Subject: Carton robot for goods-to-person picking

Hello,

We make warehouse equipment and sell it through dealers, who also install and service it. They are asking for a self-driving goods-to-person robot: a low vehicle with a carton table on top that lifts and turns. It fetches stacked cartons and brings them to the picker. We plan 1,000 a year.

The load is 1,000 kg. Its centre may lie 100 mm off the table's middle and 400 mm above it. The table needs a flat of at least 750 x 850 mm, 450 to 570 mm above the floor when lowered. It must lift the full load by 60 mm at 15 mm/s, to take it off a station's ledges. A quarter turn under load should take no more than 2.5 s, so that cartons keep their heading while the vehicle turns.

The robot travels at 2 m/s, stops within 2 m when loaded, and turns on the spot inside a 1,350 mm circle. The concrete has steps of up to 5 mm. Position codes on the floor are read under the robot's centre. Our mezzanine lifts allow 250 kg for the empty robot. The field is fenced, and people enter only after stopping it; EN ISO 3691-4 applies.

It runs an eight-hour shift at 48 V and a mean of 190 W. Our charging dock has two contacts, 24 mm apart and 165 mm above the floor, which reach up to 60 mm into the robot. A dealer's technician must be able to change the battery with hand tools while the robot stands on its wheels.

Parts and labour should stay below 9,000 euros, with modest tooling.

We have machining, sheet metal, welding, assembly and paint shops. Our suppliers cast, forge, extrude, mould, form plastics, cut gears, spin metal and make circuit boards.

Regards,
Head of product

The designer's answer:

## What a tonne on a tall table does

Robot and load weigh about 1,200 kg, or 11.8 kN. A stop from 2 m/s on the set ramp of 1.7 m needs 2² / (2 x 1.7) = 1.18 m/s², so 1.4 kN at the floor. Starting at the drives' peak, the wheels can pull 2 kN, which is 1.67 m/s². With the load 100 off centre, that tilts the table by about 1.9 kN m about its upper guide. This case sizes the guides, the bearings and the table frame.

## The choices that shape the robot

| Question | Taken | Turned down | Why it loses |
|---|---|---|---|
| Where to drive | two wheels at mid-length, 700 apart | the same axle 350 further back | even a 750 x 850 table then sweeps 1.72 m; the limit is 1.35 m |
| How to load the wheels | rockers, each with a drive wheel and a front castor | sprung drive wheels | at a grip of 0.6 the stop needs 2.35 kN on the wheels; springs giving that carry 96% of an empty 250 kg robot and leave its castors nearly unloaded |
| Lift thread | five starts, 30 lead | one start, 6 lead | at a friction of 0.1 it is 18% efficient and needs about 1,000 W; the servo gives 750 W |
| How to turn | fixed motors, gears on a central hub | turning the whole lift with its motor | motor, brake and encoder would need a slip ring to turn without end |

## Six wheels on an uneven floor

Each rocker hangs on a 25 mm pin, 235 ahead of the drive axle. Its castor is 145 further forward. Two more castors are fixed to the frame, 350 behind the axle. The pins take 350/585 of a centred weight, and the wheels 145/380 of that. This puts about 2.7 kN on the two drive wheels at full load, and less when the robot is empty. A 5 mm step tilts a rocker by under 1 degree; its buffers allow 3.

Each wheel runs on two 100 x 125 ball bearings around the gearhead. A cap drives it through six pins in elastic bushes, so the gearhead's output passes torque and carries no wheel load.

## Lift and turn on one axis

Two crossed roller bearings are stacked on an aluminium base. The lower one carries the hub and turn gear, the upper one the lift gear and a bronze nut. If the nut turns against the hub, the table rises. If both turn together, it rotates at constant height.

The thread only lifts. The hollow screw slides on a 70 mm guide bar in a bush at its foot, and a ball spline guides it 188 higher. The tilt puts 1.9 kN m / 0.188 m = 10 kN on the bush; the spline also takes the starting force, 12 kN in all. The spline also turns the table, without play. At the lower bearing the tilt reaches 2.35 kN m, equal to 2 x 2.35 / 0.178 = 26 kN. Weight and starting bring the equivalent load to about 33 kN, against a static rating of 135 kN.

All four axes use one type of 750 W servo, rated at 2.39 N m.

| Axis | Needed | Available |
|---|---|---|
| Wheel | 12 N m to roll at 2% resistance; 71 N m to stop on the set ramp of 1.7 m | 2.39 x 15 x 0.95 = 34 N m rated, 100 peak, limited to 75 in braking; gearhead 110 |
| Lift | 10.3 kN with table and screw | limited to 15 kN rated, 21 peak; 3,000 rpm / 100 x 30 = 15 mm/s |
| Turn | about 150 kg m² of load and table | 2.39 x 100 x 0.88 = 210 N m; a quarter turn in 2.1 s |

So steep a thread may run back. Even without friction, the load puts only 0.5 N m on the lift motor, and its spring brake holds 3.2 N m.

## Carrying cartons at half a metre

A steel tube, 320 across, stands on the lifting disc and carries two 30 x 40 box beams with nine outriggers. With the load 100 to one side, one beam takes 90% of it. Starting at the peak then brings its bending to 650 N m, about 260 MPa at the screw access holes. S235 would yield, so the frame is S355. Notches and fatigue at holes and welds are not in this sum; they must be worked out before release, for a number of lifts that the buyer has yet to name. The rubber-covered flat is 832 x 962.

The fence does not keep out a picker's hands at a station, and a bare disc would pinch them as it sinks to the cover. A fixed ring, 2 thick and 70 high, therefore surrounds the disc with a gap of 3, and its top is level with the raised disc. The lowered table stays 127 above the ring; EN ISO 13854 asks 120 for an arm. The ring stands on the gear guard. On the top cover it would strike the lowered table before the cover had risen clear of the drive wheels; as it is, the cover lifts off round it.

## Materials and processes at 1,000 a year

The cost aim rules out large injection tools for the top cover and the table's underside. Both are vacuum formed. The two ends of the robot share one fascia moulding, so that tool makes 2,000 a year. The same slot holds the scanner at the nose and the charging contacts at the tail.

| Pieces | Material | Process and what it asks |
|---|---|---|
| Floor plate, webs, rim | mild steel S235 | laser, some bent; tabs in slots locate the welds |
| Rocker arms, shelves, ribs | steel S355 | laser, weld; arms also milled |
| Table beams, outriggers | steel S355 | sawn box tube, welded |
| Gears, pinions | 42CrMo4 | turned and hobbed; the hob needs run-out |
| Hub, screw, guide bar | C45 | turned; bar ground |
| Lift nut | phosphor bronze | turned and threaded |
| Lift base | aluminium 6061 | laser, milled; about 6 kg lighter than in steel |
| Top plate | aluminium 7075 | bored and drilled |
| Disc, shroud, gear guard, guard ring, nip guard | aluminium 5052 | laser; shroud bent; ring rolled and welded to the gear guard |
| Wheel hub, tyre | cast iron, TPU | turned; tread moulded into four grooves |
| Top cover, table tray | ABS | vacuum formed, routed, painted |
| Fascias | ABS | injection moulded; walls lean 2 degrees |
| Corner lights | polycarbonate | injection moulded |

The main bought parts are the servos, gearheads, bearings, ball spline, castors, battery, drives, scanner, camera and safety controller.

## Power, stopping and wires

The battery holds 48 V x 40 Ah = 1,920 Wh; a shift takes 1,520. Two stop buttons, two contact edges and the scanner feed the safety controller. It watches the braking ramp, set to 1.7 m from 2 m/s, then cuts the drives' torque, the brake supply and two contactors in series.

The drives cap the speed at 2 m/s. From the 2.1 that the motors give, a ramp of 1.5 m would need a grip of about 0.65 with the load centred, and 0.85 with it 100 towards the tail. The drives also limit braking and reversing to 75 N m a wheel. At the peak of 100, braking with the load raised and 100 ahead would move its line, at the height of the rockers' pins, to about 250 ahead, and the frame would tip at an estimated 270; the limit puts the line at 100 + 150 x 75 / 100 = about 213.

Power wiring stays mainly in the left rear bay, and signals on the right. The wheel motors' leads have slack for the rockers. No wire crosses the turn or the lift.

## Assembly and the technician's way in

The frame is welded, machined at its seats and coated. Rockers and wheels follow. The lift unit is built on a bench and bolted in as one. Then come electrics, battery, covers, and last the pedestal and table.

To change the battery, the technician removes two screws and one plug to free the rear fascia, then two screws of the charging bracket and two of the battery. The battery is unplugged and slides out over the rim.

## Check against the brief

| Target | Verdict |
|---|---|
| 1,000 kg, centre 100 off and 400 up | to be tested; beams at 260 of 355 MPa, without notches and fatigue |
| Flat 750 x 850, height 450 to 570 | met: 832 x 962, at 512 |
| 60 mm at 15 mm/s | met by calculation |
| Quarter turn in 2.5 s | met by calculation: 2.1 s |
| 2 m/s | met: capped at 2; the motors would give 2.1 |
| Stop in 2 m | to be tested with the load centred: the set ramp of 1.7 m needs a grip of about 0.53; missed at a grip of 0.6 with the load 100 towards the tail, which needs 0.69, and on the spring brakes alone; see below |
| 1,350 mm turning circle | met: 1,210, at the table's corners |
| 5 mm steps | missed from rest: too little pull; missed with the load 100 towards the tail: a rear castor may be overloaded; see below |
| Codes read under the centre | to be tested at 2 m/s: the camera is at the centre, 48 above the floor, its focus and field not yet specified |
| 250 kg empty | to be weighed; estimated at 200 to 230 |
| Eight hours at 190 W, 48 V | met when new: 79% of the battery; worn to 80%, it keeps 1,536 Wh, so its maker must state its life |
| Dock | met: contacts 24 apart, 165 high, 50 inside the bumper |
| Battery change | met: six screws |
| EN ISO 3691-4 | to be tested |
| 9,000 euros, modest tooling | not costed; served by one servo type, the shared fascia and the formed covers |

**Weak spots**

- The rear castors do not equalise. With the load 100 towards the tail, one alone on a high spot would carry about 650 kg, above its 600 kg rating. Both must become a stronger type, its rating worked out with the extra load of starting; it will stand taller, and whether it swings clear of the frame's webs, 85 from its swivel axis, must still be checked.
- To climb a 5 mm step from rest, the rear castors need about 0.55 x 4.7 = 2.6 kN, and the front ones 2.4; the wheels pull 2. All four need larger wheels, too tall for the castors' seats at 103, which must rise; the size is still to be worked out.
- At a grip of 0.6 the wheels skid on the set ramp when the load lies 100 towards the tail. There a stop from 2.1 m/s in 2 m would need 0.65, so the ramp needs 0.65 x (2 / 2.1)² x 2 / 1.7 = 0.69, and the tread must become a rubber that grips at 0.8 in a skid test. The ramp leaves 0.3 m, or 0.15 s, for scanner and controller to react, still to be measured. A load 100 to one side unloads one drive wheel; the grip for that must be worked out too.
- If the power fails, the spring brakes alone give 2 x 3.2 x 15 / 0.1 = 960 N: 2.5 m from 2 m/s, and still just over 2 with 2% rolling resistance. The wheel motors need stronger brakes, rated for such stops and within 75 N m a wheel.

## A tonne that can skid or overload a castor

The model that follows has neither the stronger rear castors nor the new tread, nor the larger castor wheels and stronger brakes. All hold up its release.

design.py (build123d, millimetres) builds the pieces and their assembly, and ends with product, the parts list, where each made piece names the folder of its shop programs. Its other words: bodies: what moves as one, the first standing still; joins: how the copies of a body hold; joints: a tree, each at 0 in the pose drawn; stops: copies that meet at the end of a range; couples: gears, screws, belts and cables; rolls: how it runs on the floor; order: each copy with the way it comes from, and how far; show: about six seconds of the product at work; along: threaded on before the wire is fixed; carries: the load of its use; yearly: how many are made in a year; spec: the ratings, loads, sizes and flows of such a product; turn: leaves its place by turning; drives: what moves each axis; tools: tool points with their payload; harnesses: wires and cables with their ends, holds and runs, cut to length. Part 1 of 4:

FILE: design.py
"""Goods-to-person warehouse robot: two-wheel base, screw lift with turntable, pedestal and carton table.

Sizes are given in the robot's own frame: the nose points to -y, its left side to +x, and the origin lies on the floor
between the drive wheels. HEADING turns the whole robot into the product's frame, with its nose to -x.
"""

import functools
import itertools
import math

from build123d import *


UP, DOWN = (0, 0, 1), (0, 0, -1)
LEFT, RIGHT = (1, 0, 0), (-1, 0, 0)
AHEAD, ASTERN = (0, -1, 0), (0, 1, 0)
HEADING = -90
SIDES = (1, -1)  # left, right
ON_PLANE = (Align.CENTER, Align.CENTER, Align.MIN)
PITCH = {3: 0.5, 4: 0.7, 5: 0.8, 6: 1, 8: 1.25, 10: 1.5}  # ISO 261 coarse
CLEAR = {3: 3.4, 4: 4.5, 5: 5.5, 6: 6.6, 8: 9, 10: 11}  # ISO 273 medium

# ---- Skin of the base
WALL = 3
LEAN, DRAFT = 2, 0.6  # all walls lean inward; draft of the mouldings; degrees
NOSE_R = 521  # at the top of the rim
SIDE_X, SIDE_R = 413, 4400  # half width at the skirt's edge, bulge of the sides in plan
SKIRT_Z, SKIRT_CORNER, CREASE_Z = 45, 20, 221
BROW = (504, 244)  # radius and height at which the bevel meets the crown
CROWN = [(450, 262), (385, 275)]
BLEND_R, SHOULDER_R = 16, 13
SEAM_R, SEAM_GAP, SEAM_Z = 501, 0.6, 234
SEAM_Y, SEAM_SLANT = 216, 28  # side seam at the top of the rim, its angle from upright
DISC_R, DISC_T, DISC_TOP, DISC_GAP = 384, 3, 275, 3
RING_T, RING_GAP = 2, 2  # a fixed ring keeps hands from under the sinking disc; the top cover lifts off round it
SLOT_Z, SLOT_Y = (150, 182), 478  # scanner slot: floor and ceiling, back wall
SCANNER_Y, SCANNER_R = 476, 25
LIGHT_ANGLE, LIGHT_Z, LIGHT_ARM = 45, (83, 229), (21, 28)  # corner lights: lower and upper arm
LIGHT_TIP, LIGHT_INNER, LIGHT_OUTER = -135, 12, 66  # across the corner
LIGHT_BOND, LAMP_OPENING_X = 0.1, 384  # glue line on the fascia, and the opening behind the light
LAMP_AT, LAMP_R, LAMP_PITCH = (27, 153), 497, 70  # lamp board: across the corner and height, radius, screws
LAMP_ARM_Z, LAMP_ARM_X = 56, (272, 366)  # its arms above and below the middle, and their openings
PANEL_ANGLE, PANEL_X, PANEL_Z = 36, (250, 354), (117, 180)
STOP_AT, STOP_WELL_D, STOP_SEAT_R = (31, 149), 50, 491
BUTTON_SEAT_R = 512.5
POWER_AT, RESET_AT, RELEASE_AT = (-15, 165), (-40, 150), (-15, 136)
WINDOW_X, WINDOW_Y, WINDOW = 35, 455, (22, 48)
FASCIA_SCREW_X, FASCIA_SCREW_Z = 150, 85
SKIRT_SCREW_Y, SKIRT_SCREW_Z = 180, 57
COVER_HOLE = 6.5  # for M5, with room for the welded brackets to stray
PEG_X, PEG_Z, PEG_D, NOSE_BRACKET_Y = 215, 203, 8, 448
CORNER_PEG = (350, 362, 81)
GROMMET_HOLE, GROMMET_LIP = 12, 2

# ---- Chassis rim and bumpers
FLOOR_Z, FLOOR_T, FLOOR_R, FLOOR_X = 25, 5, 529, 415
DECK = FLOOR_Z + FLOOR_T
RIM_R, RIM_X, RIM_T, RIM_TOP = 526, 414, 3, 72
BUMPER_Z, BUMPER_R, BUMPER_H, BUMPER_ANGLE = 48, 541, 14, 47.5
CARRIER_T, CARRIER_H = 3, 20
SILL_L, SILL_W, SILL_H = 250, 22, SKIRT_Z - 1 - DECK  # the rim beside each wheel unscrews

# ---- Pedestal and table
SHROUD_X, SHROUD_Y, SHROUD_R, SHROUD_T = 238, 254, 290, 1.5
TABLE_X, TABLE_Y, TABLE_R, TABLE_TOP = 420, 485, 90, 512  # half sizes
MAT_T, TABLE_T = 3, 4
MAT_Z = TABLE_TOP - MAT_T
BEAM_W, BEAM_H, BEAM_WALL, OUTRIGGER_WALL = 30, 40, 3, 2
BEAM_TOP = MAT_Z - TABLE_T
BEAM_Z = BEAM_TOP - BEAM_H
TRAY_Z, TRAY_TOP = BEAM_Z - WALL, MAT_Z - 1
TRAY_BAND, TRAY_TUCK = 16, 20  # upright band of the rim, and how far the rim tucks in below it
TRAY_BLEND = 10
STRIP = (430, 12, 2)  # as high as the flat of the rim's band


# ---------------------------------------------------------------- features that many pieces share
def tan(degrees):
    return math.tan(math.radians(degrees))


def bolt_circle(d, count, z, start=0):
    turns = [math.radians(start + 360 * k / count) for k in range(count)]
    return [(d / 2 * math.cos(a), d / 2 * math.sin(a), z) for a in turns]


def grid(x, y, z, about=(0, 0)):
    """The corners of a rectangle of these half sizes; two points if one of them is 0."""
    return [(about[0] + u, about[1] + v, z) for u in sorted({x, -x}) for v in sorted({y, -y})]


def plain(points, d, depth, way=DOWN, **more):
    """Drilled holes, from their mouths; more: countersink (its diameter), ream."""
    return [dict(at=tuple(p), along=tuple(way), d=d, depth=depth, **more) for p in points]


def tapped(points, size, depth, way=DOWN, blind=False):
    return plain(points, round(size - PITCH[size] + 0.001, 1), depth + 3 * PITCH[size] * blind, way, tap=size, tap_depth=depth, blind=blind)


def drill(holes):
    """Cuts a table of holes from the part in hand."""
    tools = []
    for hole in holes:
        r, depth = hole["d"] / 2, hole["depth"] + (0 if hole.get("blind") else 0.3)
        wall = [(r, -0.3)]
        if "tap" in hole:
            major, end = hole["tap"] / 2, hole["tap_depth"]
            wall, r = ([(major, -0.3), (major, end), (r, end)], r) if hole["blind"] else ([(major, -0.3)], major)
        if "countersink" in hole:
            wall = [(hole["countersink"] / 2 + 0.3, -0.3), (r, hole["countersink"] / 2 - r)]
        point = r / tan(70) if hole.get("blind") else 0
        outline = Wire.make_polygon([(x, 0, z) for x, z in [(0, -0.3), *wall, (r, depth), (0, depth + point)]])
        tools.append(Plane(hole["at"], z_dir=hole["along"]).location * Solid.revolve(Face(outline), 360, Axis.Z))
    add(tools, mode=Mode.SUBTRACT)


def half_section(profile):
    """The sketch of a turned piece from rows of (diameter, z) or (diameter, z, chamfer)."""
    corners = [Vector(row[0] / 2, row[1]) for row in profile]
    points = []
    for k, row in enumerate(profile):
        near = (corners[k - 1], corners[(k + 1) % len(corners)])
        points += [corners[k] + (n - corners[k]).normalized() * row[2] for n in near] if len(row) > 2 else [corners[k]]
    return Face(Wire.make_polygon([(p.X, 0, p.Y) for p in points]))


def ring(outer, inner, z0, z1, edge=0):
    return [(d, z, edge) if edge and d else (d, z) for d, z in ((inner, z0), (outer, z0), (outer, z1), (inner, z1))]


def bent_section(start, heading, moves, thickness):
    """The edge of a bent sheet, which lies left of the path. A move is a length, or (radius, degrees to the left)."""
    at, way = Vector(start), Vector(1, 0).rotate(Axis.Z, heading)
    near, far = [], []
    for move in moves:
        inward = way.rotate(Axis.Z, 90)
        if isinstance(move, tuple):
            centre = at + inward * math.copysign(*move)
            for edges, p in ((near, at), (far, at + inward * thickness)):
                edges.append(Edge.make_three_point_arc(*(centre + (p - centre).rotate(Axis.Z, move[1] * f) for f in (0, 0.5, 1))))
            at, way = near[-1] @ 1, way.rotate(Axis.Z, move[1])
        else:
            for edges, p in ((near, at), (far, at + inward * thickness)):
                edges.append(Edge.make_line(p, p + way * move))
            at += way * move
    return Face(Wire([*near, Edge.make_line(near[-1] @ 1, far[-1] @ 1), *far[::-1], Edge.make_line(far[0] @ 0, near[0] @ 0)]))


def outline(*corners):
    """A flat face through (x, y) or (x, y, corner radius)."""
    area = sum(a[0] * b[1] - b[0] * a[1] for a, b in zip(corners, corners[1:] + corners[:1]))
    face = Face(Wire.make_polygon([c[:2] for c in corners][:: 1 if area > 0 else -1]))
    for x, y, radius in (c for c in corners if len(c) > 2):
        face = face.fillet_2d(radius, [face.vertices().sort_by_distance((x, y, 0))[0]])
    return face


def block(x, y, z, mode=Mode.ADD):
    """A box between (from, to) on each axis; a single number is a half size."""
    x, y, z = (sorted(v) if isinstance(v, tuple) else (-v, v) for v in (x, y, z))
    with Locations((x[0], y[0], z[0])):
        Box(x[1] - x[0], y[1] - y[0], z[1] - z[0], align=Align.MIN, mode=mode)


def rod(d, length, at=(0, 0, 0), way=UP, mode=Mode.ADD):
    with Locations(Plane(at, z_dir=way).location):
        Cylinder(d / 2, length, align=ON_PLANE, mode=mode)


def hexagon(across, z=0):
    return Face(Wire.make_polygon(bolt_circle(across / math.cos(math.radians(30)), 6, z)))


def is_sharp(part, edge):
    normals = [face.normal_at(edge @ 0.5) for face in part.faces() if edge in face.edges()]
    return normals[0].dot(normals[-1]) < 0.95


def facing(angle, radius):
    """The upright plane that looks outward at this angle from the nose; its y is the height above the floor."""
    out = Vector(AHEAD).rotate(Axis.Z, angle)
    return Plane(out * radius, x_dir=Vector(LEFT).rotate(Axis.Z, angle), z_dir=out)


# ---------------------------------------------------------------- covers
def nose_radius(z):
    return NOSE_R - (z - RIM_TOP) * tan(LEAN)


def side_radius(z):
    return SIDE_R - (z - SKIRT_Z) * tan(LEAN)


@functools.cache
def skin(inset=0):
    """The outer body of the base, or the body that lies so far inside it."""
    corners = [Vector(p) for p in ((nose_radius(0), 0), (nose_radius(CREASE_Z), CREASE_Z), BROW, *CROWN)]
    crown = Edge.make_three_point_arc(*corners[2:])
    wall, bevel = ((b - a).normalized().rotate(Axis.Z, 90) for a, b in zip(corners, corners[1:3]))
    down = [(crown.arc_center - p).normalized() for p in corners[2:]]
    inward = [wall, *((a + b) / (1 + a.dot(b)) for a, b in ((wall, bevel), (bevel, down[0]))), *down[1:]]
    foot, crease, brow, middle, top = (p + way * inset for p, way in zip(corners, inward))
    with BuildPart() as body:
        with BuildSketch(Plane.YZ) as profile:
            with BuildLine():
                Polyline(top, (0, top.Y), (0, foot.Y), foot, crease, brow)
                ThreePointArc(brow, middle, top)
            make_face()
            fillet([profile.vertices().sort_by_distance(p)[0] for p in (crease, brow)], BLEND_R - inset)
        revolve(axis=Axis.Z)
        for side in SIDES:
            with Locations(Location((side * (SIDE_X - SIDE_R), 0, 10), (0, 0, 90))):
                Cone(side_radius(10) - inset, side_radius(310) - inset, 300, align=ON_PLANE, mode=Mode.INTERSECT)
        flanks = [body.faces().sort_by_distance((side * SIDE_X, 0, 120))[0] for side in SIDES]
        fillet([e for flank in flanks for e in flank.edges() if e.center().Z > 20], SHOULDER_R - inset)
    return body.part


@functools.cache
def behind_seam(gap=0):
    """All that lies on the top cover's side of the front seam."""
    with BuildPart() as room:
        with BuildSketch(Plane.YZ):
            foot, knee = (gap - SEAM_Y - (z - RIM_TOP) * tan(SEAM_SLANT) for z in (0, SEAM_Z + gap))
            add(outline((foot, 0), (knee, SEAM_Z + gap, 3.4 + gap), (knee - 2.6, SEAM_Z + gap), (knee - 2.6, 340), (600, 340), (600, 0)))
        extrude(amount=600, both=True)
        rod(2 * (SEAM_R - gap), 340 - SEAM_Z - gap, (0, 0, SEAM_Z + gap))
    return room.part


def wall_seat(centre_x, angle, radius):
    """A place on the floor plate under the inside of a cover, with -y outward."""
    return Location((centre_x, 0, DECK), (0, 0, angle)) * Pos(0, WALL - radius, 0)


def wall_screw(seat, z):
    """Where a screw's head bears on the cover over that seat, with +z outward."""
    return seat * Rot(-LEAN, 0, 0) * Location((0, -WALL, z - DECK), (90, 0, 0))


FASCIA_SEATS = [wall_seat(0, side * math.degrees(math.asin(FASCIA_SCREW_X / NOSE_R)), nose_radius(DECK)) for side in SIDES]
SKIRT_SEATS = [wall_seat(side * (SIDE_X - SIDE_R), side * 90 + end * math.degrees(SKIRT_SCREW_Y / SIDE_R), side_radius(DECK)) for side in SIDES for end in SIDES]
FASCIA_SCREWS = [wall_screw(seat, FASCIA_SCREW_Z) for seat in FASCIA_SEATS]
SKIRT_SCREWS = [wall_screw(seat, SKIRT_SCREW_Z) for seat in SKIRT_SEATS]
FASCIA_HOLES = [hole for p in FASCIA_SCREWS for hole in plain([p.position], COVER_HOLE, WALL, -p.z_axis.direction)]
TOP_COVER_HOLES = [hole for p in SKIRT_SCREWS for hole in plain([p.position], COVER_HOLE, WALL, -p.z_axis.direction)]
WINDOW_CORNER = 3.5


def make_top_cover():
    with BuildPart() as cover:
        add(skin())
        add(skin(WALL), mode=Mode.SUBTRACT)
        split(bisect_by=Plane.XY.offset(SKIRT_Z))
        for turn in (0, 180):
            add(behind_seam(SEAM_GAP), rotation=(0, 0, turn), mode=Mode.INTERSECT)
        fillet(cover.edges().group_by(Axis.Z)[0].sort_by(SortBy.LENGTH)[:4], SKIRT_CORNER)
        with BuildSketch(Plane.XY.offset(SEAM_Z)):
            Circle(DISC_R + DISC_GAP + RING_T + RING_GAP)
            with Locations(*grid(WINDOW_X, 0, 0, (0, -WINDOW_Y))):
                RectangleRounded(*WINDOW, WINDOW_CORNER)
        extrude(amount=60, mode=Mode.SUBTRACT)
        drill(TOP_COVER_HOLES)
    return cover.part


def make_window_insert():
    """Two dark panes on one flange, which is bonded under the cover."""
    with BuildPart() as insert:
        with BuildSketch(Plane.XY.offset(SEAM_Z)):
            with Locations((0, -WINDOW_Y)):
                RectangleRounded(2 * WINDOW_X + WINDOW[0] + 24, WINDOW[1] + 22, 6)
        extrude(amount=50)
        add(skin(WALL), mode=Mode.INTERSECT)
        with BuildPart():
            with BuildSketch(Plane.XY.offset(SEAM_Z)):
                with Locations(*grid(WINDOW_X, 0, 0, (0, -WINDOW_Y))):
                    RectangleRounded(WINDOW[0] - 0.6, WINDOW[1] - 0.6, WINDOW_CORNER)
            extrude(amount=50)
            add(skin(1), mode=Mode.INTERSECT)
        add(skin(WALL + 2), mode=Mode.SUBTRACT)
    return insert.part


def slot_body(wall=0):
    """The scanner slot, which opens by one degree toward the nose; with its walls if wall is given."""
    low, high, back, flare = SLOT_Z[0] - wall, SLOT_Z[1] + wall, wall - SLOT_Y, 80 * tan(1)
    with BuildPart() as slot:
        with BuildSketch(Plane.YZ):
            add(outline((back, low), (back, high), (back - 80, high + flare), (back - 80, low - flare)))
        extrude(amount=260, both=True)
    return slot.part


@functools.cache
def fascia_room():
    """The room behind the fascia."""
    with BuildPart() as room:
        add(skin(WALL))
        add(slot_body(WALL), mode=Mode.SUBTRACT)
        with BuildSketch(Plane.XY.offset(SLOT_Z[0] - 6)):  # notch for the scanner's head
            half, front = SCANNER_R + 2, -SCANNER_Y - SCANNER_R - 2
            add(outline((-half - 1, 10 - SLOT_Y), (-half, front, SCANNER_R - 3), (half, front, SCANNER_R - 3), (half + 1, 10 - SLOT_Y)))
        extrude(amount=SLOT_Z[1] - SLOT_Z[0] + 4.5)
        add(behind_seam())
    return room.part


def fascia_moulding():
    with BuildPart() as fascia:
        add(skin())
        split(bisect_by=Plane((0, -SEAM_Y, RIM_TOP + 0.5), z_dir=(0, tan(DRAFT), 1)))
        add(fascia_room(), mode=Mode.SUBTRACT)
        add(slot_body(), mode=Mode.SUBTRACT)
        with BuildSketch(Plane.XZ.offset(360)):  # opening for the button panel
            add(outline((PANEL_X[0], PANEL_Z[0], 3), (PANEL_X[1], PANEL_Z[0], 24), (PANEL_X[1], PANEL_Z[1], 24), (PANEL_X[0], PANEL_Z[1], 3)))
        extrude(amount=120, taper=-DRAFT, mode=Mode.SUBTRACT)
        with BuildSketch(Plane.XZ.offset(325)):  # openings behind the corner lights
            with Locations(*grid(LAMP_OPENING_X, 0, 0, (0, LAMP_AT[1]))):
                RectangleRounded(12, 2 * LAMP_ARM_Z + 4, 3)
        extrude(amount=45, taper=-1, mode=Mode.SUBTRACT)
        with BuildSketch(Plane.XZ.offset(350)):  # and behind their arms
            with Locations(*grid(sum(LAMP_ARM_X) / 2, LAMP_ARM_Z, 0, (0, LAMP_AT[1]))):
                RectangleRounded(LAMP_ARM_X[1] - LAMP_ARM_X[0], 7, 3)
        extrude(amount=110, taper=-DRAFT, mode=Mode.SUBTRACT)
        for x, bracket, z in ((PEG_X, NOSE_BRACKET_Y, PEG_Z), CORNER_PEG):
            with BuildPart() as pegs:  # they push into the grommets of the nose and corner brackets
                shoulder = bracket + GROMMET_LIP
                for y, d, length, taper, mode in ((shoulder, PEG_D + 3, 30, -DRAFT, Mode.ADD), (shoulder - 8.5, PEG_D, 8.5, -DRAFT, Mode.ADD), (shoulder - 8.5, 4.5, 24, DRAFT, Mode.SUBTRACT)):
                    with BuildSketch(Plane.XZ.offset(y)):
                        with Locations(*grid(x, 0, 0, (0, z))):
                            Circle(d / 2)
                    extrude(amount=length, taper=taper, mode=mode)
                chamfer([face.outer_wire().edge() for face in pegs.faces().group_by(Axis.Y)[-1]], 0.6)
                add(skin(1), mode=Mode.INTERSECT)
    return fascia.part


def make_fascia():
    # The same moulding closes the tail
    with BuildPart() as fascia:
        add(fascia_moulding())
        drill(FASCIA_HOLES)
    return fascia.part


def make_left_light():
    """The C-shaped diffuser of the front left and rear right corners."""
    (low, high), (lower, upper) = LIGHT_Z, LIGHT_ARM
    with BuildPart() as light:
        with BuildSketch(facing(LIGHT_ANGLE, 485)):
            add(outline((LIGHT_TIP + 2, low, 5), (LIGHT_OUTER + 2, low, 18), (LIGHT_OUTER + 2, high, 20), (LIGHT_TIP + 12, high, 8), (LIGHT_TIP - 3, high - 14, 8), (LIGHT_TIP, high - upper, 5),
                        (LIGHT_INNER - 2, high - upper, 7), (LIGHT_INNER - 2, low + lower, 7), (LIGHT_TIP + 6, low + lower, 7)))
        extrude(amount=45, taper=1)
        add(skin(-LIGHT_BOND), mode=Mode.SUBTRACT)
        with BuildSketch(facing(LIGHT_ANGLE, LAMP_R)):  # bosses for the lamp board
            with Locations(*grid(0, LAMP_PITCH / 2, 0, LAMP_AT)):
                Circle(3)
        extrude(amount=36, taper=-DRAFT)
        add(skin(-WALL), mode=Mode.INTERSECT)
        with BuildSketch(facing(LIGHT_ANGLE, LAMP_R)):
            with Locations(*grid(0, LAMP_PITCH / 2, 0, LAMP_AT)):
                Circle(1.2)
        extrude(amount=12, taper=DRAFT, mode=Mode.SUBTRACT)
    return light.part


def make_right_light():
    with BuildPart() as light:
        add(make_left_light())
        mirror(about=Plane.YZ, mode=Mode.REPLACE)
    return light.part


def panel_wells(wall=0):
    """The stop button's well and the flat seat of the small buttons; with their walls if wall is given."""
    with BuildPart() as wells:
        with BuildSketch(facing(PANEL_ANGLE, STOP_SEAT_R - wall)):
            with Locations(STOP_AT):
                Circle(STOP_WELL_D / 2 - 2 + wall)
        extrude(amount=40, taper=-4)
        with BuildSketch(facing(PANEL_ANGLE, BUTTON_SEAT_R - wall)):
            with Locations(POWER_AT, RESET_AT, RELEASE_AT):
                Circle(12 + wall * 2)
        extrude(amount=12)
    return wells.part


@functools.cache
def panel_room():
    with BuildPart() as room:
        add(skin(2 * WALL))
        add(panel_wells(WALL), mode=Mode.SUBTRACT)
    return room.part


def make_button_panel():
    with BuildPart() as panel:
        with BuildSketch(facing(PANEL_ANGLE, 480)):
            with Locations((-1, sum(PANEL_Z) / 2)):
                RectangleRounded(156, PANEL_Z[1] - PANEL_Z[0] + 24, 8)
        extrude(amount=45, taper=1)
        add(skin(WALL), mode=Mode.INTERSECT)
        add(panel_room(), mode=Mode.SUBTRACT)
        add(panel_wells(), mode=Mode.SUBTRACT)
        with BuildSketch(facing(PANEL_ANGLE, 480)):
            for at, d in ((STOP_AT, 22.3), (POWER_AT, 19.2), (RESET_AT, 19.2), (RELEASE_AT, 19.2)):  # 22.3: IEC 60947-5-1
                with Locations(at):
                    Circle(d / 2)
        extrude(amount=45, mode=Mode.SUBTRACT)
    return panel.part


# ---------------------------------------------------------------- rim and bumpers
RIM_BEND, RIM_FLAT = 2 * RIM_T, 14
CARRIER_SCREWS = [facing(angle, RIM_R + CARRIER_T).location * Pos(0, BUMPER_Z, 0) for angle in (-44, -25, 0, 25, 44)]
EDGE_LEAD = facing(4, RIM_R + CARRIER_T).location * Pos(0, BUMPER_Z, 0)
SILL_SCREWS = grid(0, SILL_L / 2 - 12, DECK, (SIDE_X - 13, 0))
SILL_HOLES = plain(SILL_SCREWS, CLEAR[5], RIM_T, UP)
BUMPER_CARRIER_HOLES = plain([EDGE_LEAD.position], 8, CARRIER_T, -EDGE_LEAD.z_axis.direction) + [
    hole for p in CARRIER_SCREWS for hole in plain([p.position], CLEAR[3], CARRIER_T, -p.z_axis.direction, countersink=6.9)]
RIM_HOLES = plain([(EDGE_LEAD * Pos(0, 0, -CARRIER_T)).position], 8, RIM_T, -EDGE_LEAD.z_axis.direction) + [
    hole for p in CARRIER_SCREWS for hole in tapped([(p * Pos(0, 0, -CARRIER_T)).position], 3, RIM_T, -p.z_axis.direction)]


def make_rim():
    """Half of the chassis rim: the nose and both returns, which end at the sills."""
    apart, near, far = SIDE_R - RIM_X, math.hypot(RIM_R - RIM_BEND, RIM_FLAT), math.hypot(SIDE_R - RIM_BEND, RIM_FLAT)
    x = (far**2 - near**2 - apart**2) / (2 * apart)  # centre of the corner's bend
    nose = math.degrees(math.asin(x / near) - math.asin(RIM_FLAT / near))
    flank = math.degrees(math.acos((x + apart) / far) - math.asin(RIM_FLAT / far))
    corner = [RIM_FLAT, (RIM_BEND, 90 - nose - flank), RIM_FLAT]
    with BuildPart() as rim:
        with BuildSketch(Plane.XY.offset(DECK)):
            add(bent_section((-RIM_X, 0), -90, [(SIDE_R, flank), *corner, (RIM_R, 2 * nose), *corner, (SIDE_R, flank)], RIM_T))
        extrude(amount=RIM_TOP - DECK)
        split(bisect_by=Plane.XZ.offset(SILL_L / 2 + 0.5))
        with BuildSketch(Plane.YZ):  # the skirt of the top cover comes down here
            edge = [(SEAM_Y + 0.5 + (z - RIM_TOP) * tan(SEAM_SLANT), z) for z in (SKIRT_Z - 1, RIM_TOP + 5)]
            edge[0] += (SKIRT_CORNER + 1,)
            add(outline(*edge, *[(-y, *rest) for y, *rest in edge[::-1]]))
        extrude(amount=500, both=True, mode=Mode.SUBTRACT)
        drill(RIM_HOLES)
    return rim.part


def make_sill():
    with BuildPart() as sill:
        block((SIDE_X - SILL_W, SIDE_X), SILL_L / 2, (DECK, DECK + RIM_T))
        block((SIDE_X - RIM_T, SIDE_X), SILL_L / 2, (DECK, DECK + SILL_H))
        drill(SILL_HOLES)
    return sill.part


def make_bumper_carrier():
    start = Vector(0, -RIM_R - CARRIER_T).rotate(Axis.Z, -BUMPER_ANGLE - 1)
    with BuildPart() as carrier:
        with BuildSketch(Plane.XY.offset(BUMPER_Z - CARRIER_H / 2)):
            add(bent_section(start, -BUMPER_ANGLE - 1, [(RIM_R + CARRIER_T, 2 * BUMPER_ANGLE + 2)], CARRIER_T))
        extrude(amount=CARRIER_H)
        drill(BUMPER_CARRIER_HOLES)
    return carrier.part


def make_contact_edge():
    back, half = RIM_R + CARRIER_T, BUMPER_H / 2
    with BuildPart() as edge:
        with BuildSketch(Plane.XZ.rotated((0, 0, -90 - BUMPER_ANGLE))):
            add(outline((back, BUMPER_Z - half), (BUMPER_R, BUMPER_Z - half, half - 0.5), (BUMPER_R, BUMPER_Z + half, half - 0.5), (back, BUMPER_Z + half)))
        revolve(axis=Axis.Z, revolution_arc=2 * BUMPER_ANGLE)
        for side in SIDES:  # end caps
            with BuildPart(facing(side * BUMPER_ANGLE, back)) as cap:
                rod(BUMPER_H + 2, BUMPER_R - back + 0.5, (0, BUMPER_Z, 0))
                fillet(cap.edges().filter_by(GeomType.CIRCLE).sort_by(lambda e: e.arc_center.length)[-1], 6)
        rod(6, 8, EDGE_LEAD.position + EDGE_LEAD.z_axis.direction, -EDGE_LEAD.z_axis.direction)
    return edge.part


# ---------------------------------------------------------------- pedestal shroud and table
SHROUD_BEND, SHROUD_FLAT, SHROUD_FOOT, SHROUD_GAP = 2 * SHROUD_T, 8, 24, 1.5
SHROUD_FEET = [(Location((SHROUD_X, 0, 0), (0, 0, 90)), 140), (Location((0, SHROUD_Y, 0), (0, 0, 180)), 115)]  # place and half length
SHROUD_SCREWS = [(place * Pos(side * 90, 15, SHROUD_T)).position for place, _ in SHROUD_FEET for side in SIDES]
BEAM_X, BEAM_L, OUTRIGGER_Y = 125, 890, 330
OUTRIGGER_L = 2 * BEAM_X - BEAM_W
OUTRIGGERS = [(x, y) for y in (-OUTRIGGER_Y, 0, OUTRIGGER_Y) for x in (-2 * BEAM_X, 0, 2 * BEAM_X)]
COLLAR_W, COLLAR_T, BEAM_SCREW_Y = 26, 3, 200
COLLAR_SCREWS = grid(BEAM_X, SHROUD_Y + COLLAR_W / 2, 0) + grid(2 * BEAM_X, 0, 0)
TRAY_SCREWS = [(x, y, 0) for x, y in OUTRIGGERS if y]
TABLE_SCREWS = grid(BEAM_X, BEAM_SCREW_Y, 0)
FLANGE_D = 396  # top plate and pedestal flanges
TRAY_SLOT_X, TRAY_SLOT_IN, TRAY_SLOT = 215, 10, (66, 6.5)
GRIP_L, GRIP_IN, GRIP_H = 560, 24, 17
TABLE_TRAY_HOLES = plain([(x, y, TRAY_Z) for x, y, _ in COLLAR_SCREWS + TRAY_SCREWS], 5, WALL, UP)
TABLE_PLATE_HOLES = plain([(x, y, TABLE_T) for x, y, _ in TABLE_SCREWS], 5, TABLE_T, countersink=9)


def make_shroud():
    """Half of the pedestal's shroud, from one upright seam round to the opposite one."""
    reach = math.hypot(SHROUD_R - SHROUD_BEND, SHROUD_FLAT)
    lead = math.degrees(math.asin(SHROUD_FLAT / reach))
    at_side = math.degrees(math.acos((SHROUD_X - SHROUD_BEND) / reach)) + lead
    at_end = math.degrees(math.acos((SHROUD_Y - SHROUD_BEND) / reach)) + lead
    seam = math.degrees(math.acos(SHROUD_Y / SHROUD_R))
    start = Vector(0, -SHROUD_R).rotate(Axis.Z, seam)
    side, end = (math.sqrt(reach**2 - (half - SHROUD_BEND) ** 2) for half in (SHROUD_X, SHROUD_Y))
    moves = [(SHROUD_R, 90 - seam - at_side), SHROUD_FLAT, (SHROUD_BEND, at_side), 2 * side, (SHROUD_BEND, at_side), SHROUD_FLAT,
             (SHROUD_R, 90 - at_side - at_end), SHROUD_FLAT, (SHROUD_BEND, at_end), end + start.X - 1.2]
    with BuildPart() as shroud:
        extrude(bent_section(start, seam, moves, SHROUD_T), TRAY_Z - DISC_TOP - SHROUD_GAP, UP)
        for place, half in SHROUD_FEET:
            with Locations(place):
                block(half + 2, 5, (0, SHROUD_BEND + 1), Mode.SUBTRACT)
            foot = bent_section((0, SHROUD_BEND + 1), -90, [1, (SHROUD_BEND, 90), SHROUD_FOOT - SHROUD_BEND], SHROUD_T)
            extrude(place * (Plane.YZ * foot), half, both=True)
        drill(plain(SHROUD_SCREWS, 5, SHROUD_T))
    return shroud.part


def make_collar():
    with BuildPart() as collar:
        for grow, mode in ((COLLAR_W, Mode.ADD), (1, Mode.SUBTRACT)):
            with BuildSketch():
                Rectangle(2 * (SHROUD_X + grow), 2 * (SHROUD_Y + grow))
                Circle(SHROUD_R + grow, mode=Mode.INTERSECT)
            extrude(amount=COLLAR_T, mode=mode)
        drill(plain(COLLAR_SCREWS, CLEAR[4], COLLAR_T, UP))
    return collar.part


def table_outline(inset):
    RectangleRounded(2 * (TABLE_X - inset), 2 * (TABLE_Y - inset), TABLE_R - inset)


@functools.cache
def tray_body(inset=0, above=0):
    """The table's underside and rim as a solid, or the solid that lies so far inside it."""
    knee, band = TRAY_TOP - TRAY_BAND, TRAY_BAND * tan(3)
    slope = math.degrees(math.atan((TRAY_TUCK - band) / (knee - TRAY_Z)))
    levels = [(TRAY_Z + inset, TRAY_TUCK + inset * tan(45 - slope / 2)), (knee + inset * tan(slope / 2), band + inset), (TRAY_TOP + above, inset - above * tan(3))]
    with BuildPart() as body:
        for z, tuck in levels:
            with BuildSketch(Plane.XY.offset(z)):
                table_outline(tuck)
        loft(ruled=True)
        fillet(body.edges().filter_by_position(Axis.Z, 0, TRAY_TOP - 1).filter_by(lambda e: e.bounding_box().size.Z < 0.01), TRAY_BLEND - inset)
        with BuildPart(mode=Mode.SUBTRACT) as grips:  # along the sides
            with BuildSketch(Plane.XY.offset(TRAY_Z + GRIP_H + inset)):
                with Locations(*grid(TABLE_X, 0, 0)):
                    RectangleRounded(2 * (GRIP_IN + inset * tan(30)), GRIP_L + 2 * inset * tan(30), 12 + inset * tan(30))
            extrude(amount=-GRIP_H - 5, taper=-30)
            fillet(grips.edges().group_by(Axis.Z)[-1], 4 + inset)
        fillet([e for e in body.edges() if is_sharp(body.part, e) and e.bounding_box().max.Z < knee], 8 - inset)
    return body.part


def make_table_tray():
    with BuildPart() as tray:
        add(tray_body())
        add(tray_body(WALL, 5), mode=Mode.SUBTRACT)
        with BuildSketch(Plane.XY.offset(TRAY_Z)):
            Circle(FLANGE_D / 2 + 3)
            with Locations(*grid(TRAY_SLOT_X, TABLE_Y - TRAY_SLOT_IN, 0)):
                SlotOverall(*TRAY_SLOT)
        extrude(amount=TRAY_TOP - TRAY_Z, mode=Mode.SUBTRACT)
        drill(TABLE_TRAY_HOLES)
    return tray.part


def make_edge_strip():
    half, high, thick = STRIP[0] / 2, STRIP[1], STRIP[2]
    with BuildPart() as strip:
        extrude(outline((-half, 0, 1), (half, 0, 1), (half - high, -high, 4), (high - half, -high, 4)), thick)
    return strip.part


def make_table_plate():
    with BuildPart() as plate:
        with BuildSketch():
            table_outline(WALL + 1)
        extrude(amount=TABLE_T)
        drill(TABLE_PLATE_HOLES)
    return plate.part


def make_mat():
    with BuildPart() as mat:
        with BuildSketch():
            table_outline(WALL + 1)
        extrude(amount=MAT_T)
        drill(plain(TABLE_SCREWS, 10, MAT_T, UP))  # the table's screws come out through the mat, under the carton
    return mat.part


# ---------------------------------------------------------------- running gear and frame
TRACK, WHEEL_D, WHEEL_W, TREAD = 700, 200, 50, 8
AXLE_Z = WHEEL_D / 2
ROCKER_X, ROCKER_T, ROCKER_SWING = 300, 16, 3  # inner face, thickness, degrees each way
PIVOT_Y, PIVOT_D, BOSS_D, BOSS_L = -235, 25, 45, 38.4
BUSH_D, BUSH_L, BUSH_FLANGE, BUSH_T = 28, 16.5, 35, 1.5
CHEEK_T, CHEEK_GAP, PIVOT_RIB_Y = 12, 42, PIVOT_Y + 28
PIVOT_X = ROCKER_X + ROCKER_T / 2
PIN_GRIP = CHEEK_GAP + 2 * CHEEK_T + 0.8
BUFFER_Y, BUFFER_D, BUFFER_H = (-325, 115), 25, 30
CASTOR_X, FRONT_CASTOR_Y, REAR_CASTOR_Y = 204, -380, 350
CASTOR_TOP, CASTOR_D, CASTOR_W, CASTOR_TRAIL, CASTOR_ROOM = 103, 80, 35, 22, 80
CASTOR_BOLTS, CASTOR_PLATE = (52.5, 40), (65, 52)  # half sizes
SHELF_T, WEB_T, ROCKER_RIB_T = 10, 6, 8
ROCKER_TIP_Y, ROCKER_STEP_Y = -360, -286  # the castor's shelf lies between them
BRIDGE_TOP, BRIDGE_Y = CASTOR_TOP + SHELF_T, (REAR_CASTOR_Y - CASTOR_PLATE[1], REAR_CASTOR_Y + CASTOR_PLATE[1])
SPINE_X, SPINE_TOP, SPINE_END = 116, 106, 435
SPINE_WINDOW, SPINE_WINDOWS = (52, 40, 16), [(y, (DECK + SPINE_TOP) / 2) for y in (-345, -165, -62, 30, 115)]
BULKHEAD_Y, CROSS_RIB_Y, LEG_X = PIVOT_Y - 36, (-97, 154), 292
RAIL_W, RAIL_STOCK, RAIL_H, RAIL_Y = 25, 16, 14, (-400, CROSS_RIB_Y[1])  # both rails are faced, drilled and tapped after welding
RAIL_RELIEF_W, RAIL_RELIEF_DEPTH = 12, 2  # clears the tip of the turn bearing's screw that stands over each rail
BASE_Z = SPINE_TOP + RAIL_H
SPINE_TAIL_TOP = BASE_Z - 1  # just under the faced seat
TAB_L, TAB_H, TAB_PLAY = 24, 4, 0.4  # each web stands in slots of the floor plate
SPINE_TABS, CROSS_RIB_TABS, SIDE_RIB_TABS = (-240, 0, 200), (-60, 60), (160, 245)
CHEEK_X = [PIVOT_X - side * (CHEEK_GAP + CHEEK_T) / 2 for side in SIDES]
BATTERY, BATTERY_Y, BATTERY_Z, BATTERY_SHELF_T = (220, 270, 160), 291, RIM_TOP + 2, 4  # it slides out over the rim at the tail
BATTERY_PINS = grid(98, 0, 92, (0, CROSS_RIB_Y[1]))  # they push into rubber bushes in the rear cross rib
BATTERY_SCREWS, BATTERY_EAR_T = grid(130, 0, BRIDGE_TOP - SHELF_T / 2, (0, BRIDGE_Y[1])), 3
CASTOR_GUARD_Y, CASTOR_GUARD_T = 263, 2
ARCH_X, ARCH_W, ARCH_HALF, ARCH_BEVEL = 356, 66, 112, 60
ARCH_SCREWS = grid(ARCH_HALF + 12, 20, DECK)
DECK_POST_H, DECK_POST_AT = (80, 150), grid(238, 0, BRIDGE_TOP, (0, 322))  # front and rear; where the rear ones stand
BRACKET_T, COVER_BRACKET_T, CLINCH_HOLE = 2.5, 5, 5.4
DRIVE_X, DRIVE_Z, DRIVE_FOOT_Y = 208, 160, 93
TRAY_POSTS, TRAY_POST_H = grid(SPINE_X, 79, BASE_Z, (0, -305)), 60
SHELF_Z = BASE_Z + TRAY_POST_H + 3  # top of the electronics tray
BASE_BOLTS = [(side * SPINE_X, y, 0) for side in SIDES for y in (-266, -188, -100, 105)]
BASE_PINS = [(side * SPINE_X, 78, 0) for side in SIDES]
NOSE_FOOT_SCREWS = grid(90, 0, DECK, (0, -NOSE_BRACKET_Y - 16))
DRIVE_FOOT_SCREWS = grid(50, 0, DECK, (0, DRIVE_FOOT_Y))
CAMERA_FOOT_SCREWS = grid(66, 0, DECK)
SENSOR_BRACKET_Y = 153
SENSOR_FOOT_SCREWS = grid(0, 28, DECK, (-184, SENSOR_BRACKET_Y))
POWER_BOARD_AT, POWER_BOARD, POWER_BOARD_HOLES = (210, 200, DECK + 10), (164, 110), grid(76, 49, 0)
REGULATOR_AT, REGULATOR_EARS = (195, 358, BRIDGE_TOP), grid(47, 0, 0)
CONTACTOR_AT, CONTACTOR_EARS = [(342, 175, DECK), (342, 255, DECK)], grid(30, 0, 0)
CONVERTER_AT, CONVERTER_EARS = (-335, 200, DECK), grid(22, 56, 0)
SPEAKER_AT, SPEAKER_EARS = (-165, 238, DECK), grid(32, 0, 0)


def moved(points, by):
    return [tuple(Vector(p) + Vector(by)) for p in points]


def both_ends(points):
    return [(side * x, side * y, z) for side in SIDES for x, y, z in points]


BUFFER_AT = [(side * PIVOT_X, y, DECK) for side in SIDES for y in BUFFER_Y]
FLOOR_PLATE_HOLES = [
    *tapped(BUFFER_AT, 6, FLOOR_T),
    *tapped(both_ends(NOSE_FOOT_SCREWS) + [p for side in SIDES for p in moved(DRIVE_FOOT_SCREWS, (side * DRIVE_X, 0))], 5, FLOOR_T),
    *tapped(both_ends(SILL_SCREWS + [(ARCH_X + y, x, z) for x, y, z in ARCH_SCREWS]), 5, FLOOR_T),
    *tapped(CAMERA_FOOT_SCREWS + SENSOR_FOOT_SCREWS + moved(CONVERTER_EARS, CONVERTER_AT) + moved(SPEAKER_EARS, SPEAKER_AT) + [p for at in CONTACTOR_AT for p in moved(CONTACTOR_EARS, at)], 4, FLOOR_T),
    *tapped(moved(POWER_BOARD_HOLES, (*POWER_BOARD_AT[:2], DECK)), 3, FLOOR_T)]
SEAT_RAIL_HOLES = [
    *tapped([(0, y, RAIL_H) for x, y, _ in BASE_BOLTS if x > 0], 10, RAIL_H), *tapped([(0, y, RAIL_H) for x, y, _ in TRAY_POSTS if x > 0], 6, RAIL_H),
    *plain([(0, y, RAIL_H) for x, y, _ in BASE_PINS if x > 0], 8, RAIL_H)]
PIVOT_CHEEK_HOLES = plain([(PIVOT_Y, AXLE_Z, CHEEK_T)], PIVOT_D, CHEEK_T)
ROCKER_SHELF_HOLES = tapped(grid(*CASTOR_BOLTS, SHELF_T, (CASTOR_X, FRONT_CASTOR_Y)), 8, SHELF_T)
CASTOR_BRIDGE_HOLES = [
    *tapped(grid(*CASTOR_BOLTS, SHELF_T, (CASTOR_X, REAR_CASTOR_Y)), 8, SHELF_T), *tapped(moved(DECK_POST_AT[1:], (0, 0, -CASTOR_TOP)), 6, SHELF_T),
    *tapped(moved(REGULATOR_EARS, (*REGULATOR_AT[:2], SHELF_T)), 4, SHELF_T), *tapped(moved(BATTERY_SCREWS[1:], (0, 0, -CASTOR_TOP)), 5, 15, AHEAD, blind=True)]
COVER_BRACKET_HOLES = [hole for z in (SKIRT_SCREW_Z, FASCIA_SCREW_Z) for p in [wall_screw(Location(), z) * Pos(0, 0, -WALL)] for hole in tapped([p.position], 5, COVER_BRACKET_T, -p.z_axis.direction)]


def make_floor_plate():
    with BuildPart() as plate:
        with BuildSketch(Plane.XY.offset(FLOOR_Z)) as plan:
            Circle(FLOOR_R)
            for side in SIDES:
                with Locations(Location((side * (FLOOR_X - SIDE_R), 0, 0), (0, 0, 90))):
                    Circle(SIDE_R, mode=Mode.INTERSECT)
            fillet(plan.vertices(), 8)
            with Locations(*grid(FLOOR_X, 0, 0)):  # the drive wheels come off sideways
                RectangleRounded(2 * (FLOOR_X - ROCKER_X + 14), 188, 20, mode=Mode.SUBTRACT)
            with Locations(*[(side * CASTOR_X, y) for side in SIDES for y in (FRONT_CASTOR_Y, REAR_CASTOR_Y)]):
                Circle(CASTOR_ROOM, mode=Mode.SUBTRACT)
            along = [(SPINE_X, y, WEB_T) for y in SPINE_TABS] + [(x, PIVOT_Y, CHEEK_T) for x in CHEEK_X] + [(LEG_X + WEB_T / 2, REAR_CASTOR_Y, WEB_T)]
            across = [(CROSS_RIB_TABS[1], y - WEB_T / 2, WEB_T) for y in CROSS_RIB_Y] + [(x, y, WEB_T) for x in SIDE_RIB_TABS for y in (BULKHEAD_Y - WEB_T / 2, PIVOT_RIB_Y + WEB_T / 2)]
            for slots, turn in ((along, 90), (across, 0)):
                for x, y, thick in slots:
                    with Locations((x, y), (-x, y)):
                        Rectangle(TAB_L + TAB_PLAY, thick + TAB_PLAY, turn, mode=Mode.SUBTRACT)
            Circle(36, mode=Mode.SUBTRACT)  # floor camera
        extrude(amount=FLOOR_T)
        drill(FLOOR_PLATE_HOLES)
    return plate.part


def tabs(*places):
    """Adds tabs under the web in hand, whose y is the height above the floor."""
    with Locations(*[(x, DECK) for x in places]):
        Rectangle(TAB_L, 2 * TAB_H)


def make_spine():
    """Its deep tail carries the rear castor; the seat rail is welded to the tail's step, over the rear cross rib."""
    ledge, step, rear = BATTERY_Z - BATTERY_SHELF_T, RAIL_Y[1], BRIDGE_Y[1]
    with BuildPart() as spine:
        with BuildSketch():
            add(outline((-SPINE_END, DECK), (SPINE_END, DECK), (SPINE_END, ledge), (rear, ledge), (rear, SPINE_TAIL_TOP, 4), (step, SPINE_TAIL_TOP), (step, SPINE_TOP), (RAIL_Y[0], SPINE_TOP), (-SPINE_END, RIM_TOP)))
            tabs(*SPINE_TABS)
            with Locations(*SPINE_WINDOWS):
                RectangleRounded(*SPINE_WINDOW, mode=Mode.SUBTRACT)
        extrude(amount=WEB_T)
    return spine.part


def make_seat_rail():
    with BuildPart() as rail:
        block(RAIL_W / 2, RAIL_Y, (0, RAIL_H))
        block(RAIL_W / 2, RAIL_RELIEF_W / 2, (RAIL_H - RAIL_RELIEF_DEPTH, RAIL_H), Mode.SUBTRACT)
        drill(SEAT_RAIL_HOLES)
    return rail.part


def make_cross_rib():
    with BuildPart() as rib:
        with BuildSketch():
            with Locations((0, (DECK + SPINE_TOP) / 2)):
                Rectangle(2 * SPINE_X - WEB_T, SPINE_TOP - DECK)
                with Locations(*grid(52, 0, 0)):
                    RectangleRounded(70, 36, 16, mode=Mode.SUBTRACT)
            tabs(*CROSS_RIB_TABS)
            with Locations(*[(x, z) for x, _, z in BATTERY_PINS]):
                Circle(GROMMET_HOLE / 2, mode=Mode.SUBTRACT)
        extrude(amount=WEB_T)
    return rib.part


def make_battery_shelf():
    """Ties the spines together; its ears lie on their ledges."""
    front = CROSS_RIB_Y[1]
    with BuildPart() as shelf:
        block(SPINE_X - WEB_T / 2, (front, SPINE_END), (0, BATTERY_SHELF_T))
        block(SPINE_X + WEB_T / 2, (BRIDGE_Y[1] + TAB_PLAY, SPINE_END), (0, BATTERY_SHELF_T))
        with BuildSketch():
            for y, length in ((front + 90, 150), (SPINE_END - 50, 60)):
                with Locations((0, y)):
                    RectangleRounded(170, length, 20)
        extrude(amount=BATTERY_SHELF_T, mode=Mode.SUBTRACT)
    return shelf.part


def make_bulkhead():
    root, notch = SPINE_X + WEB_T / 2, (ROCKER_X - 5, ROCKER_X + ROCKER_T + 5)
    with BuildPart() as bulkhead:
        with BuildSketch():
            add(outline((root, DECK), (372, DECK), (372, 50), (350, SPINE_TOP), (notch[1], SPINE_TOP), (notch[1], 60, 4), (notch[0], 60, 4), (notch[0], SPINE_TOP), (root, SPINE_TOP)))
            tabs(*SIDE_RIB_TABS)
        extrude(amount=WEB_T)
    return bulkhead.part


def make_pivot_rib():
    """Ties the backs of both cheeks to the spine, and passes under the rocker."""
    root, tip = SPINE_X + WEB_T / 2, PIVOT_X + CHEEK_GAP / 2 + CHEEK_T + 4
    with BuildPart() as rib:
        with BuildSketch():
            add(outline((root, DECK), (tip, DECK), (tip, 58), (ROCKER_X - 5, 58, 6), (ROCKER_X - 14, 80), (root, 80)))
            tabs(*SIDE_RIB_TABS)
        extrude(amount=WEB_T)
    return rib.part


def make_pivot_cheek():
    with BuildPart() as cheek:
        with BuildSketch():
            add(outline((BULKHEAD_Y, DECK), (PIVOT_RIB_Y, DECK), (PIVOT_RIB_Y, AXLE_Z + 28, 26), (BULKHEAD_Y, AXLE_Z + 28, 20)))
            tabs(PIVOT_Y)
        extrude(amount=CHEEK_T)
        drill(PIVOT_CHEEK_HOLES)
    return cheek.part


def castor_window(y, size):
    """Lightens the plate in hand where a castor's own plate closes it."""
    with BuildPart(mode=Mode.PRIVATE) as window:
        with BuildSketch():
            with Locations((CASTOR_X, y)):
                SlotOverall(*size)
        extrude(amount=SHELF_T)
    add(window.part, mode=Mode.SUBTRACT)


def make_castor_bridge():
    with BuildPart() as bridge:
        block((SPINE_X + WEB_T / 2, LEG_X + WEB_T + 4), BRIDGE_Y, (0, SHELF_T))
        fillet(bridge.edges().filter_by(Axis.Z).group_by(Axis.X)[-1].sort_by(Axis.Y)[-1], 12)  # the rear lamp board passes this corner
        castor_window(REAR_CASTOR_Y, (60, 40))
        drill(CASTOR_BRIDGE_HOLES)
    return bridge.part


def make_bridge_leg():
    with BuildPart() as leg:
        with BuildSketch():
            with Locations((REAR_CASTOR_Y, (DECK + CASTOR_TOP) / 2)):
                Rectangle(96, CASTOR_TOP - DECK)
            tabs(REAR_CASTOR_Y)
        extrude(amount=WEB_T)
    return leg.part


def make_castor_guard():
    """Keeps what the left rear castor throws up off the power board."""
    t = CASTOR_GUARD_T
    with BuildPart() as guard:
        section = bent_section((CASTOR_GUARD_Y + t, DECK), 90, [BRIDGE_TOP - DECK - 2 * t, (t, -90), BRIDGE_Y[0] - CASTOR_GUARD_Y - 2 * t - 0.5], t)
        extrude(Plane.YZ.offset(SPINE_X + WEB_T / 2) * section, LEG_X - SPINE_X, LEFT)
    return guard.part


def make_corner_bracket():
    """Holds the fascia's corner, under the stop button."""
    z = CORNER_PEG[2] - DECK
    with BuildPart() as bracket:
        section = bent_section((0, z + 10), -90, [z + 10 - BEND, FOLD_IN, 16], BRACKET_T)
        extrude(Plane.YZ * section, 15, both=True)
        drill(plain([(0, 0, z)], GROMMET_HOLE, BRACKET_T, ASTERN))
    return bracket.part


def make_cover_bracket():
    bend = 2 * COVER_BRACKET_T + 1
    with BuildPart() as bracket:
        section = bent_section((76 * tan(LEAN), 76), -90 - LEAN, [76 / math.cos(math.radians(LEAN)) - bend * tan(45 + LEAN / 2), (bend, 90 + LEAN), 14], COVER_BRACKET_T)
        extrude(Plane.YZ * section, 9, both=True)
        drill(COVER_BRACKET_HOLES)
    return bracket.part


# Along the axle, from the robot's middle plane.
GEARHEAD_D, GEARHEAD_PCD, GEARHEAD_FLANGE, GEARHEAD_NECK, GEARHEAD_L = 80, 118, (132, 7), 25, 72
STUB_X, STUB_FLANGE = ROCKER_X + ROCKER_T, 8
HUB_X, HUB_D, HUB_PCD = (TRACK - WHEEL_W) / 2, WHEEL_D - 2 * TREAD, 150
WHEEL_BEARING = (100, 125, 13)  # 61820-2RS
BEARING_X, SPACER_L = HUB_X + 2, 6
CLIP_X = BEARING_X + 2 * WHEEL_BEARING[2] + SPACER_L
CAP_X, CAP_T, OUTPUT_PCD = ROCKER_X + GEARHEAD_L, 12, 36
# The bearings alone locate the wheel: the cap stands clear of the hub, and drives it by six pins that slide in elastic bushes.
CAP_GAP, DRIVE_PIN, DRIVE_PIN_DEPTH, DRIVE_BUSH_D = 1.5, (8, 30), 20, 14
CAP_STEP = HUB_X + WHEEL_W + CAP_GAP - CAP_X
ROCKER_ARM_HOLES = plain(bolt_circle(GEARHEAD_PCD, 8, ROCKER_T, 22.5), CLEAR[6], ROCKER_T)
ROCKER_ARM_BORES = plain([(0, 0, ROCKER_T)], GEARHEAD_D, ROCKER_T, countersink=GEARHEAD_D + 1) + plain([(PIVOT_Y, 0, ROCKER_T)], BOSS_D, ROCKER_T, countersink=BOSS_D + 1)
STUB_AXLE_HOLES = tapped(bolt_circle(GEARHEAD_PCD, 8, 0, 22.5), 6, STUB_FLANGE, UP)
WHEEL_HUB_HOLES = plain(bolt_circle(HUB_PCD, 6, WHEEL_W), DRIVE_PIN[0], DRIVE_PIN_DEPTH, blind=True) + plain([p for side in SIDES for p in bolt_circle(155, 6, WHEEL_W, side * 20)], 18, WHEEL_W)
DRIVE_CAP_HOLES = plain(bolt_circle(HUB_PCD, 6, CAP_T), DRIVE_BUSH_D, CAP_T - CAP_STEP) + plain(bolt_circle(OUTPUT_PCD, 6, CAP_T), CLEAR[6], CAP_T)

PIVOT_BOSS = [(BUSH_D - 1, 0, 1), (BOSS_D - 0.1, 0, 0.5), (BOSS_D - 0.1, BOSS_L, 0.5), (BUSH_D - 1, BOSS_L, 1)]
PIVOT_BOSS_HOLES = plain([(0, 0, BOSS_L)], BUSH_D, BOSS_L, ream=True)  # H7, after welding

PIVOT_PIN = ring(PIVOT_D - 0.05, 0, -PIN_GRIP / 2 - 4, PIN_GRIP / 2 + 4, 1)
PIVOT_PIN_GROOVES = [(23.9, -PIN_GRIP / 2 - 1.3, 1.3), (23.9, PIN_GRIP / 2, 1.3)]  # DIN 471 25 x 1.2
STUB_AXLE = [(GEARHEAD_D, 0, 0.5), (134, 0, 0.5), (134, STUB_FLANGE, 0.5), (106, STUB_FLANGE), (106, BEARING_X - STUB_X), (WHEEL_BEARING[0] - 0.01, BEARING_X - STUB_X), (WHEEL_BEARING[0] - 0.01, 54, 1), (GEARHEAD_D, 54, 0.5)]
STUB_AXLE_GROOVES = [(96.5, CLIP_X - STUB_X, 3.15)]  # DIN 471 100 x 3
HUB_RIB = BEARING_X - HUB_X + WHEEL_BEARING[2]
HUB_BORE = WHEEL_BEARING[1] - 0.03  # N7
WHEEL_HUB = [(HUB_BORE, 0, 1), (HUB_D, 0), (HUB_D, WHEEL_W), (HUB_BORE, WHEEL_W, 1), (HUB_BORE, HUB_RIB + SPACER_L), (119, HUB_RIB + SPACER_L), (119, HUB_RIB), (HUB_BORE, HUB_RIB)]
BEARING_SPACER = ring(106, WHEEL_BEARING[0] + 0.2, 0, SPACER_L, 0.3)
DRIVE_CAP = [(20, 0, 0.5), (HUB_BORE - 3, 0, 0.5), (HUB_BORE - 3, CAP_STEP), (174, CAP_STEP, 0.5), (174, CAP_T, 1), (20, CAP_T, 0.5)]
TREAD_KEYS = [(HUB_D - 3, z, 4) for z in (6, 17, 29, 40)]  # grooves in the hub, which the tread fills
TYRE = [(HUB_D, WHEEL_W), (WHEEL_D, WHEEL_W, 3), (WHEEL_D, 0, 3), (HUB_D, 0), *[row for d, z, wide in TREAD_KEYS for row in ((HUB_D, z), (d, z), (d, z + wide), (HUB_D, z + wide))]]


def turned(profile, holes=(), grooves=()):
    with BuildPart() as piece:
        revolve(half_section(profile), Axis.Z)
        for d, z, width in grooves:
            revolve(half_section(ring(d + 10, d, z, z + width)), Axis.Z, mode=Mode.SUBTRACT)
        if holes:
            drill(holes)
    return piece.part


def make_rocker_arm():
    """Drawn about the wheel's axis; its lower edges meet the buffers at the ends of the swing."""
    front, rear = (DECK + BUFFER_H - AXLE_Z + (abs(y - PIVOT_Y) + BUFFER_D / 2) * tan(ROCKER_SWING) for y in BUFFER_Y)
    shelf = CASTOR_TOP - AXLE_Z
    with BuildPart() as arm:
        with BuildSketch():
            add(outline((ROCKER_TIP_Y, shelf), (ROCKER_TIP_Y, shelf - 20, 4), (BUFFER_Y[0] - 18, front), (-60, front), (60, rear), (132, rear, 2), (132, 4, 8), (40, 45), (-40, 45),
                        (ROCKER_STEP_Y, 36, 12), (ROCKER_STEP_Y, shelf)))
            Circle(69)
            with Locations((PIVOT_Y + 100, 4)):
                SlotOverall(104, 28, mode=Mode.SUBTRACT)
        extrude(amount=ROCKER_T)
        drill(ROCKER_ARM_BORES + ROCKER_ARM_HOLES)
    return arm.part


def make_rocker_shelf():
    (inner, outer), (front, rear) = ((middle - half, middle + half) for middle, half in zip((CASTOR_X, FRONT_CASTOR_Y), CASTOR_PLATE))
    edge = ROCKER_X + ROCKER_T + 6
    with BuildPart() as shelf:
        extrude(outline((inner, front, 12), (outer, front, 12), (outer + 4, FRONT_CASTOR_Y, 20), (edge, ROCKER_TIP_Y, 6), (edge, ROCKER_STEP_Y, 4), (CASTOR_X - 20, ROCKER_STEP_Y, 10), (inner, rear, 10)), SHELF_T)
        castor_window(FRONT_CASTOR_Y, (80, 56))
        drill(ROCKER_SHELF_HOLES)
    return shelf.part


def make_rocker_rib():
    """Stands under the shelf, and leads the castor's twist into the arm where that is deep."""
    with BuildPart() as rib:
        extrude(outline((CASTOR_X - 10, CASTOR_TOP), (CASTOR_X - 10, CASTOR_TOP - 10), (ROCKER_X - 12, CASTOR_TOP - 34, 10), (ROCKER_X, CASTOR_TOP - 34), (ROCKER_X, CASTOR_TOP)), ROCKER_RIB_T)
    return rib.part


def make_pivot_boss():
    return turned(PIVOT_BOSS, PIVOT_BOSS_HOLES)


def make_pivot_pin():
    return turned(PIVOT_PIN, grooves=PIVOT_PIN_GROOVES)


def make_stub_axle():
    return turned(STUB_AXLE, STUB_AXLE_HOLES, STUB_AXLE_GROOVES)


def make_wheel_hub():
    return turned(WHEEL_HUB, WHEEL_HUB_HOLES, TREAD_KEYS)


def make_bearing_spacer():
    return turned(BEARING_SPACER)


def make_drive_cap():
    return turned(DRIVE_CAP, DRIVE_CAP_HOLES)


def make_tyre():
    return turned(TYRE)


# ---------------------------------------------------------------- lift and turn unit
MODULE, GEAR_TEETH, PINION_TEETH, BACKLASH = 2.5, 110, 22, 0.12
GEAR_D, PINION_D, GEAR_W = MODULE * (GEAR_TEETH + 2), MODULE * (PINION_TEETH + 2), 22
PINION_ANGLE = 6 * 360 / GEAR_TEETH  # six teeth to each side of the nose
PINION_AT = [tuple(Vector(0, -MODULE * (GEAR_TEETH + PINION_TEETH) / 2).rotate(Axis.Z, side * PINION_ANGLE)) for side in SIDES]  # lift, turn
SLEW_BORE, SLEW_D, SLEW_W, SLEW_INNER_PCD, SLEW_OUTER_PCD, SLEW_SINK = 115, 240, 28, 139, 217, 8.6
SEAT_D, GEAR_BORE = SLEW_D + 0.15, SLEW_BORE + 0.1
SCREW_D, SCREW_PITCH, SCREW_STARTS = 90, 6, 5
STROKE, OVERRUN = 60, 2.5  # the hard stops lie so far beyond each end of the working stroke
NUT_D, NUT_PCD, SCREW_PCD, SPIGOT_D, SPIGOT_L, FOOT_PCD = 112, 132, 71, 56, 16, 360
# The thread only lifts. A bush in the screw's foot and a ball spline in the pedestal guide the table, 188 apart at every height:
# 1900 N m of tilt put 10 kN on each. The preloaded spline also turns the table, without play.
GUIDE_D, GUIDE_FLANGE, GUIDE_PCD, GUIDE_BUSH = 70, 12, 92, (75, 30)
SPLINE_D, SPLINE_BORE, SPLINE_NUT, SPLINE_FLANGE, SPLINE_PCD = 50, 30, (75, 100), (124, 16), 104
SPLINE_SEAT_H, SPLINE_SEAT_FLOOR = 15, 6
ANGLE_NOSE_D, ANGLE_PCD, PINION_BORE, KEY = 62, 78, 22, (6, 28)
BASE_T, BASE_OPENING, SEAT_DEPTH, GEAR_WEB, HUB_FLANGE, GEAR_RECESS, NUT_FLANGE = 20, 190, 4, 12, 14, 8, 12
TOP_PLATE_T, FOOT_T, HEAD_T, CORE_D, CORE_T = 12, 6, 8, 320, 2.5
LOWER_SLEW_Z = BASE_Z + BASE_T - SEAT_DEPTH
TURN_GEAR_Z = LOWER_SLEW_Z + SLEW_W
ROTARY_HUB_Z = TURN_GEAR_Z + GEAR_WEB
UPPER_SLEW_Z = ROTARY_HUB_Z + HUB_FLANGE
LIFT_GEAR_Z = UPPER_SLEW_Z + SLEW_W - GEAR_RECESS
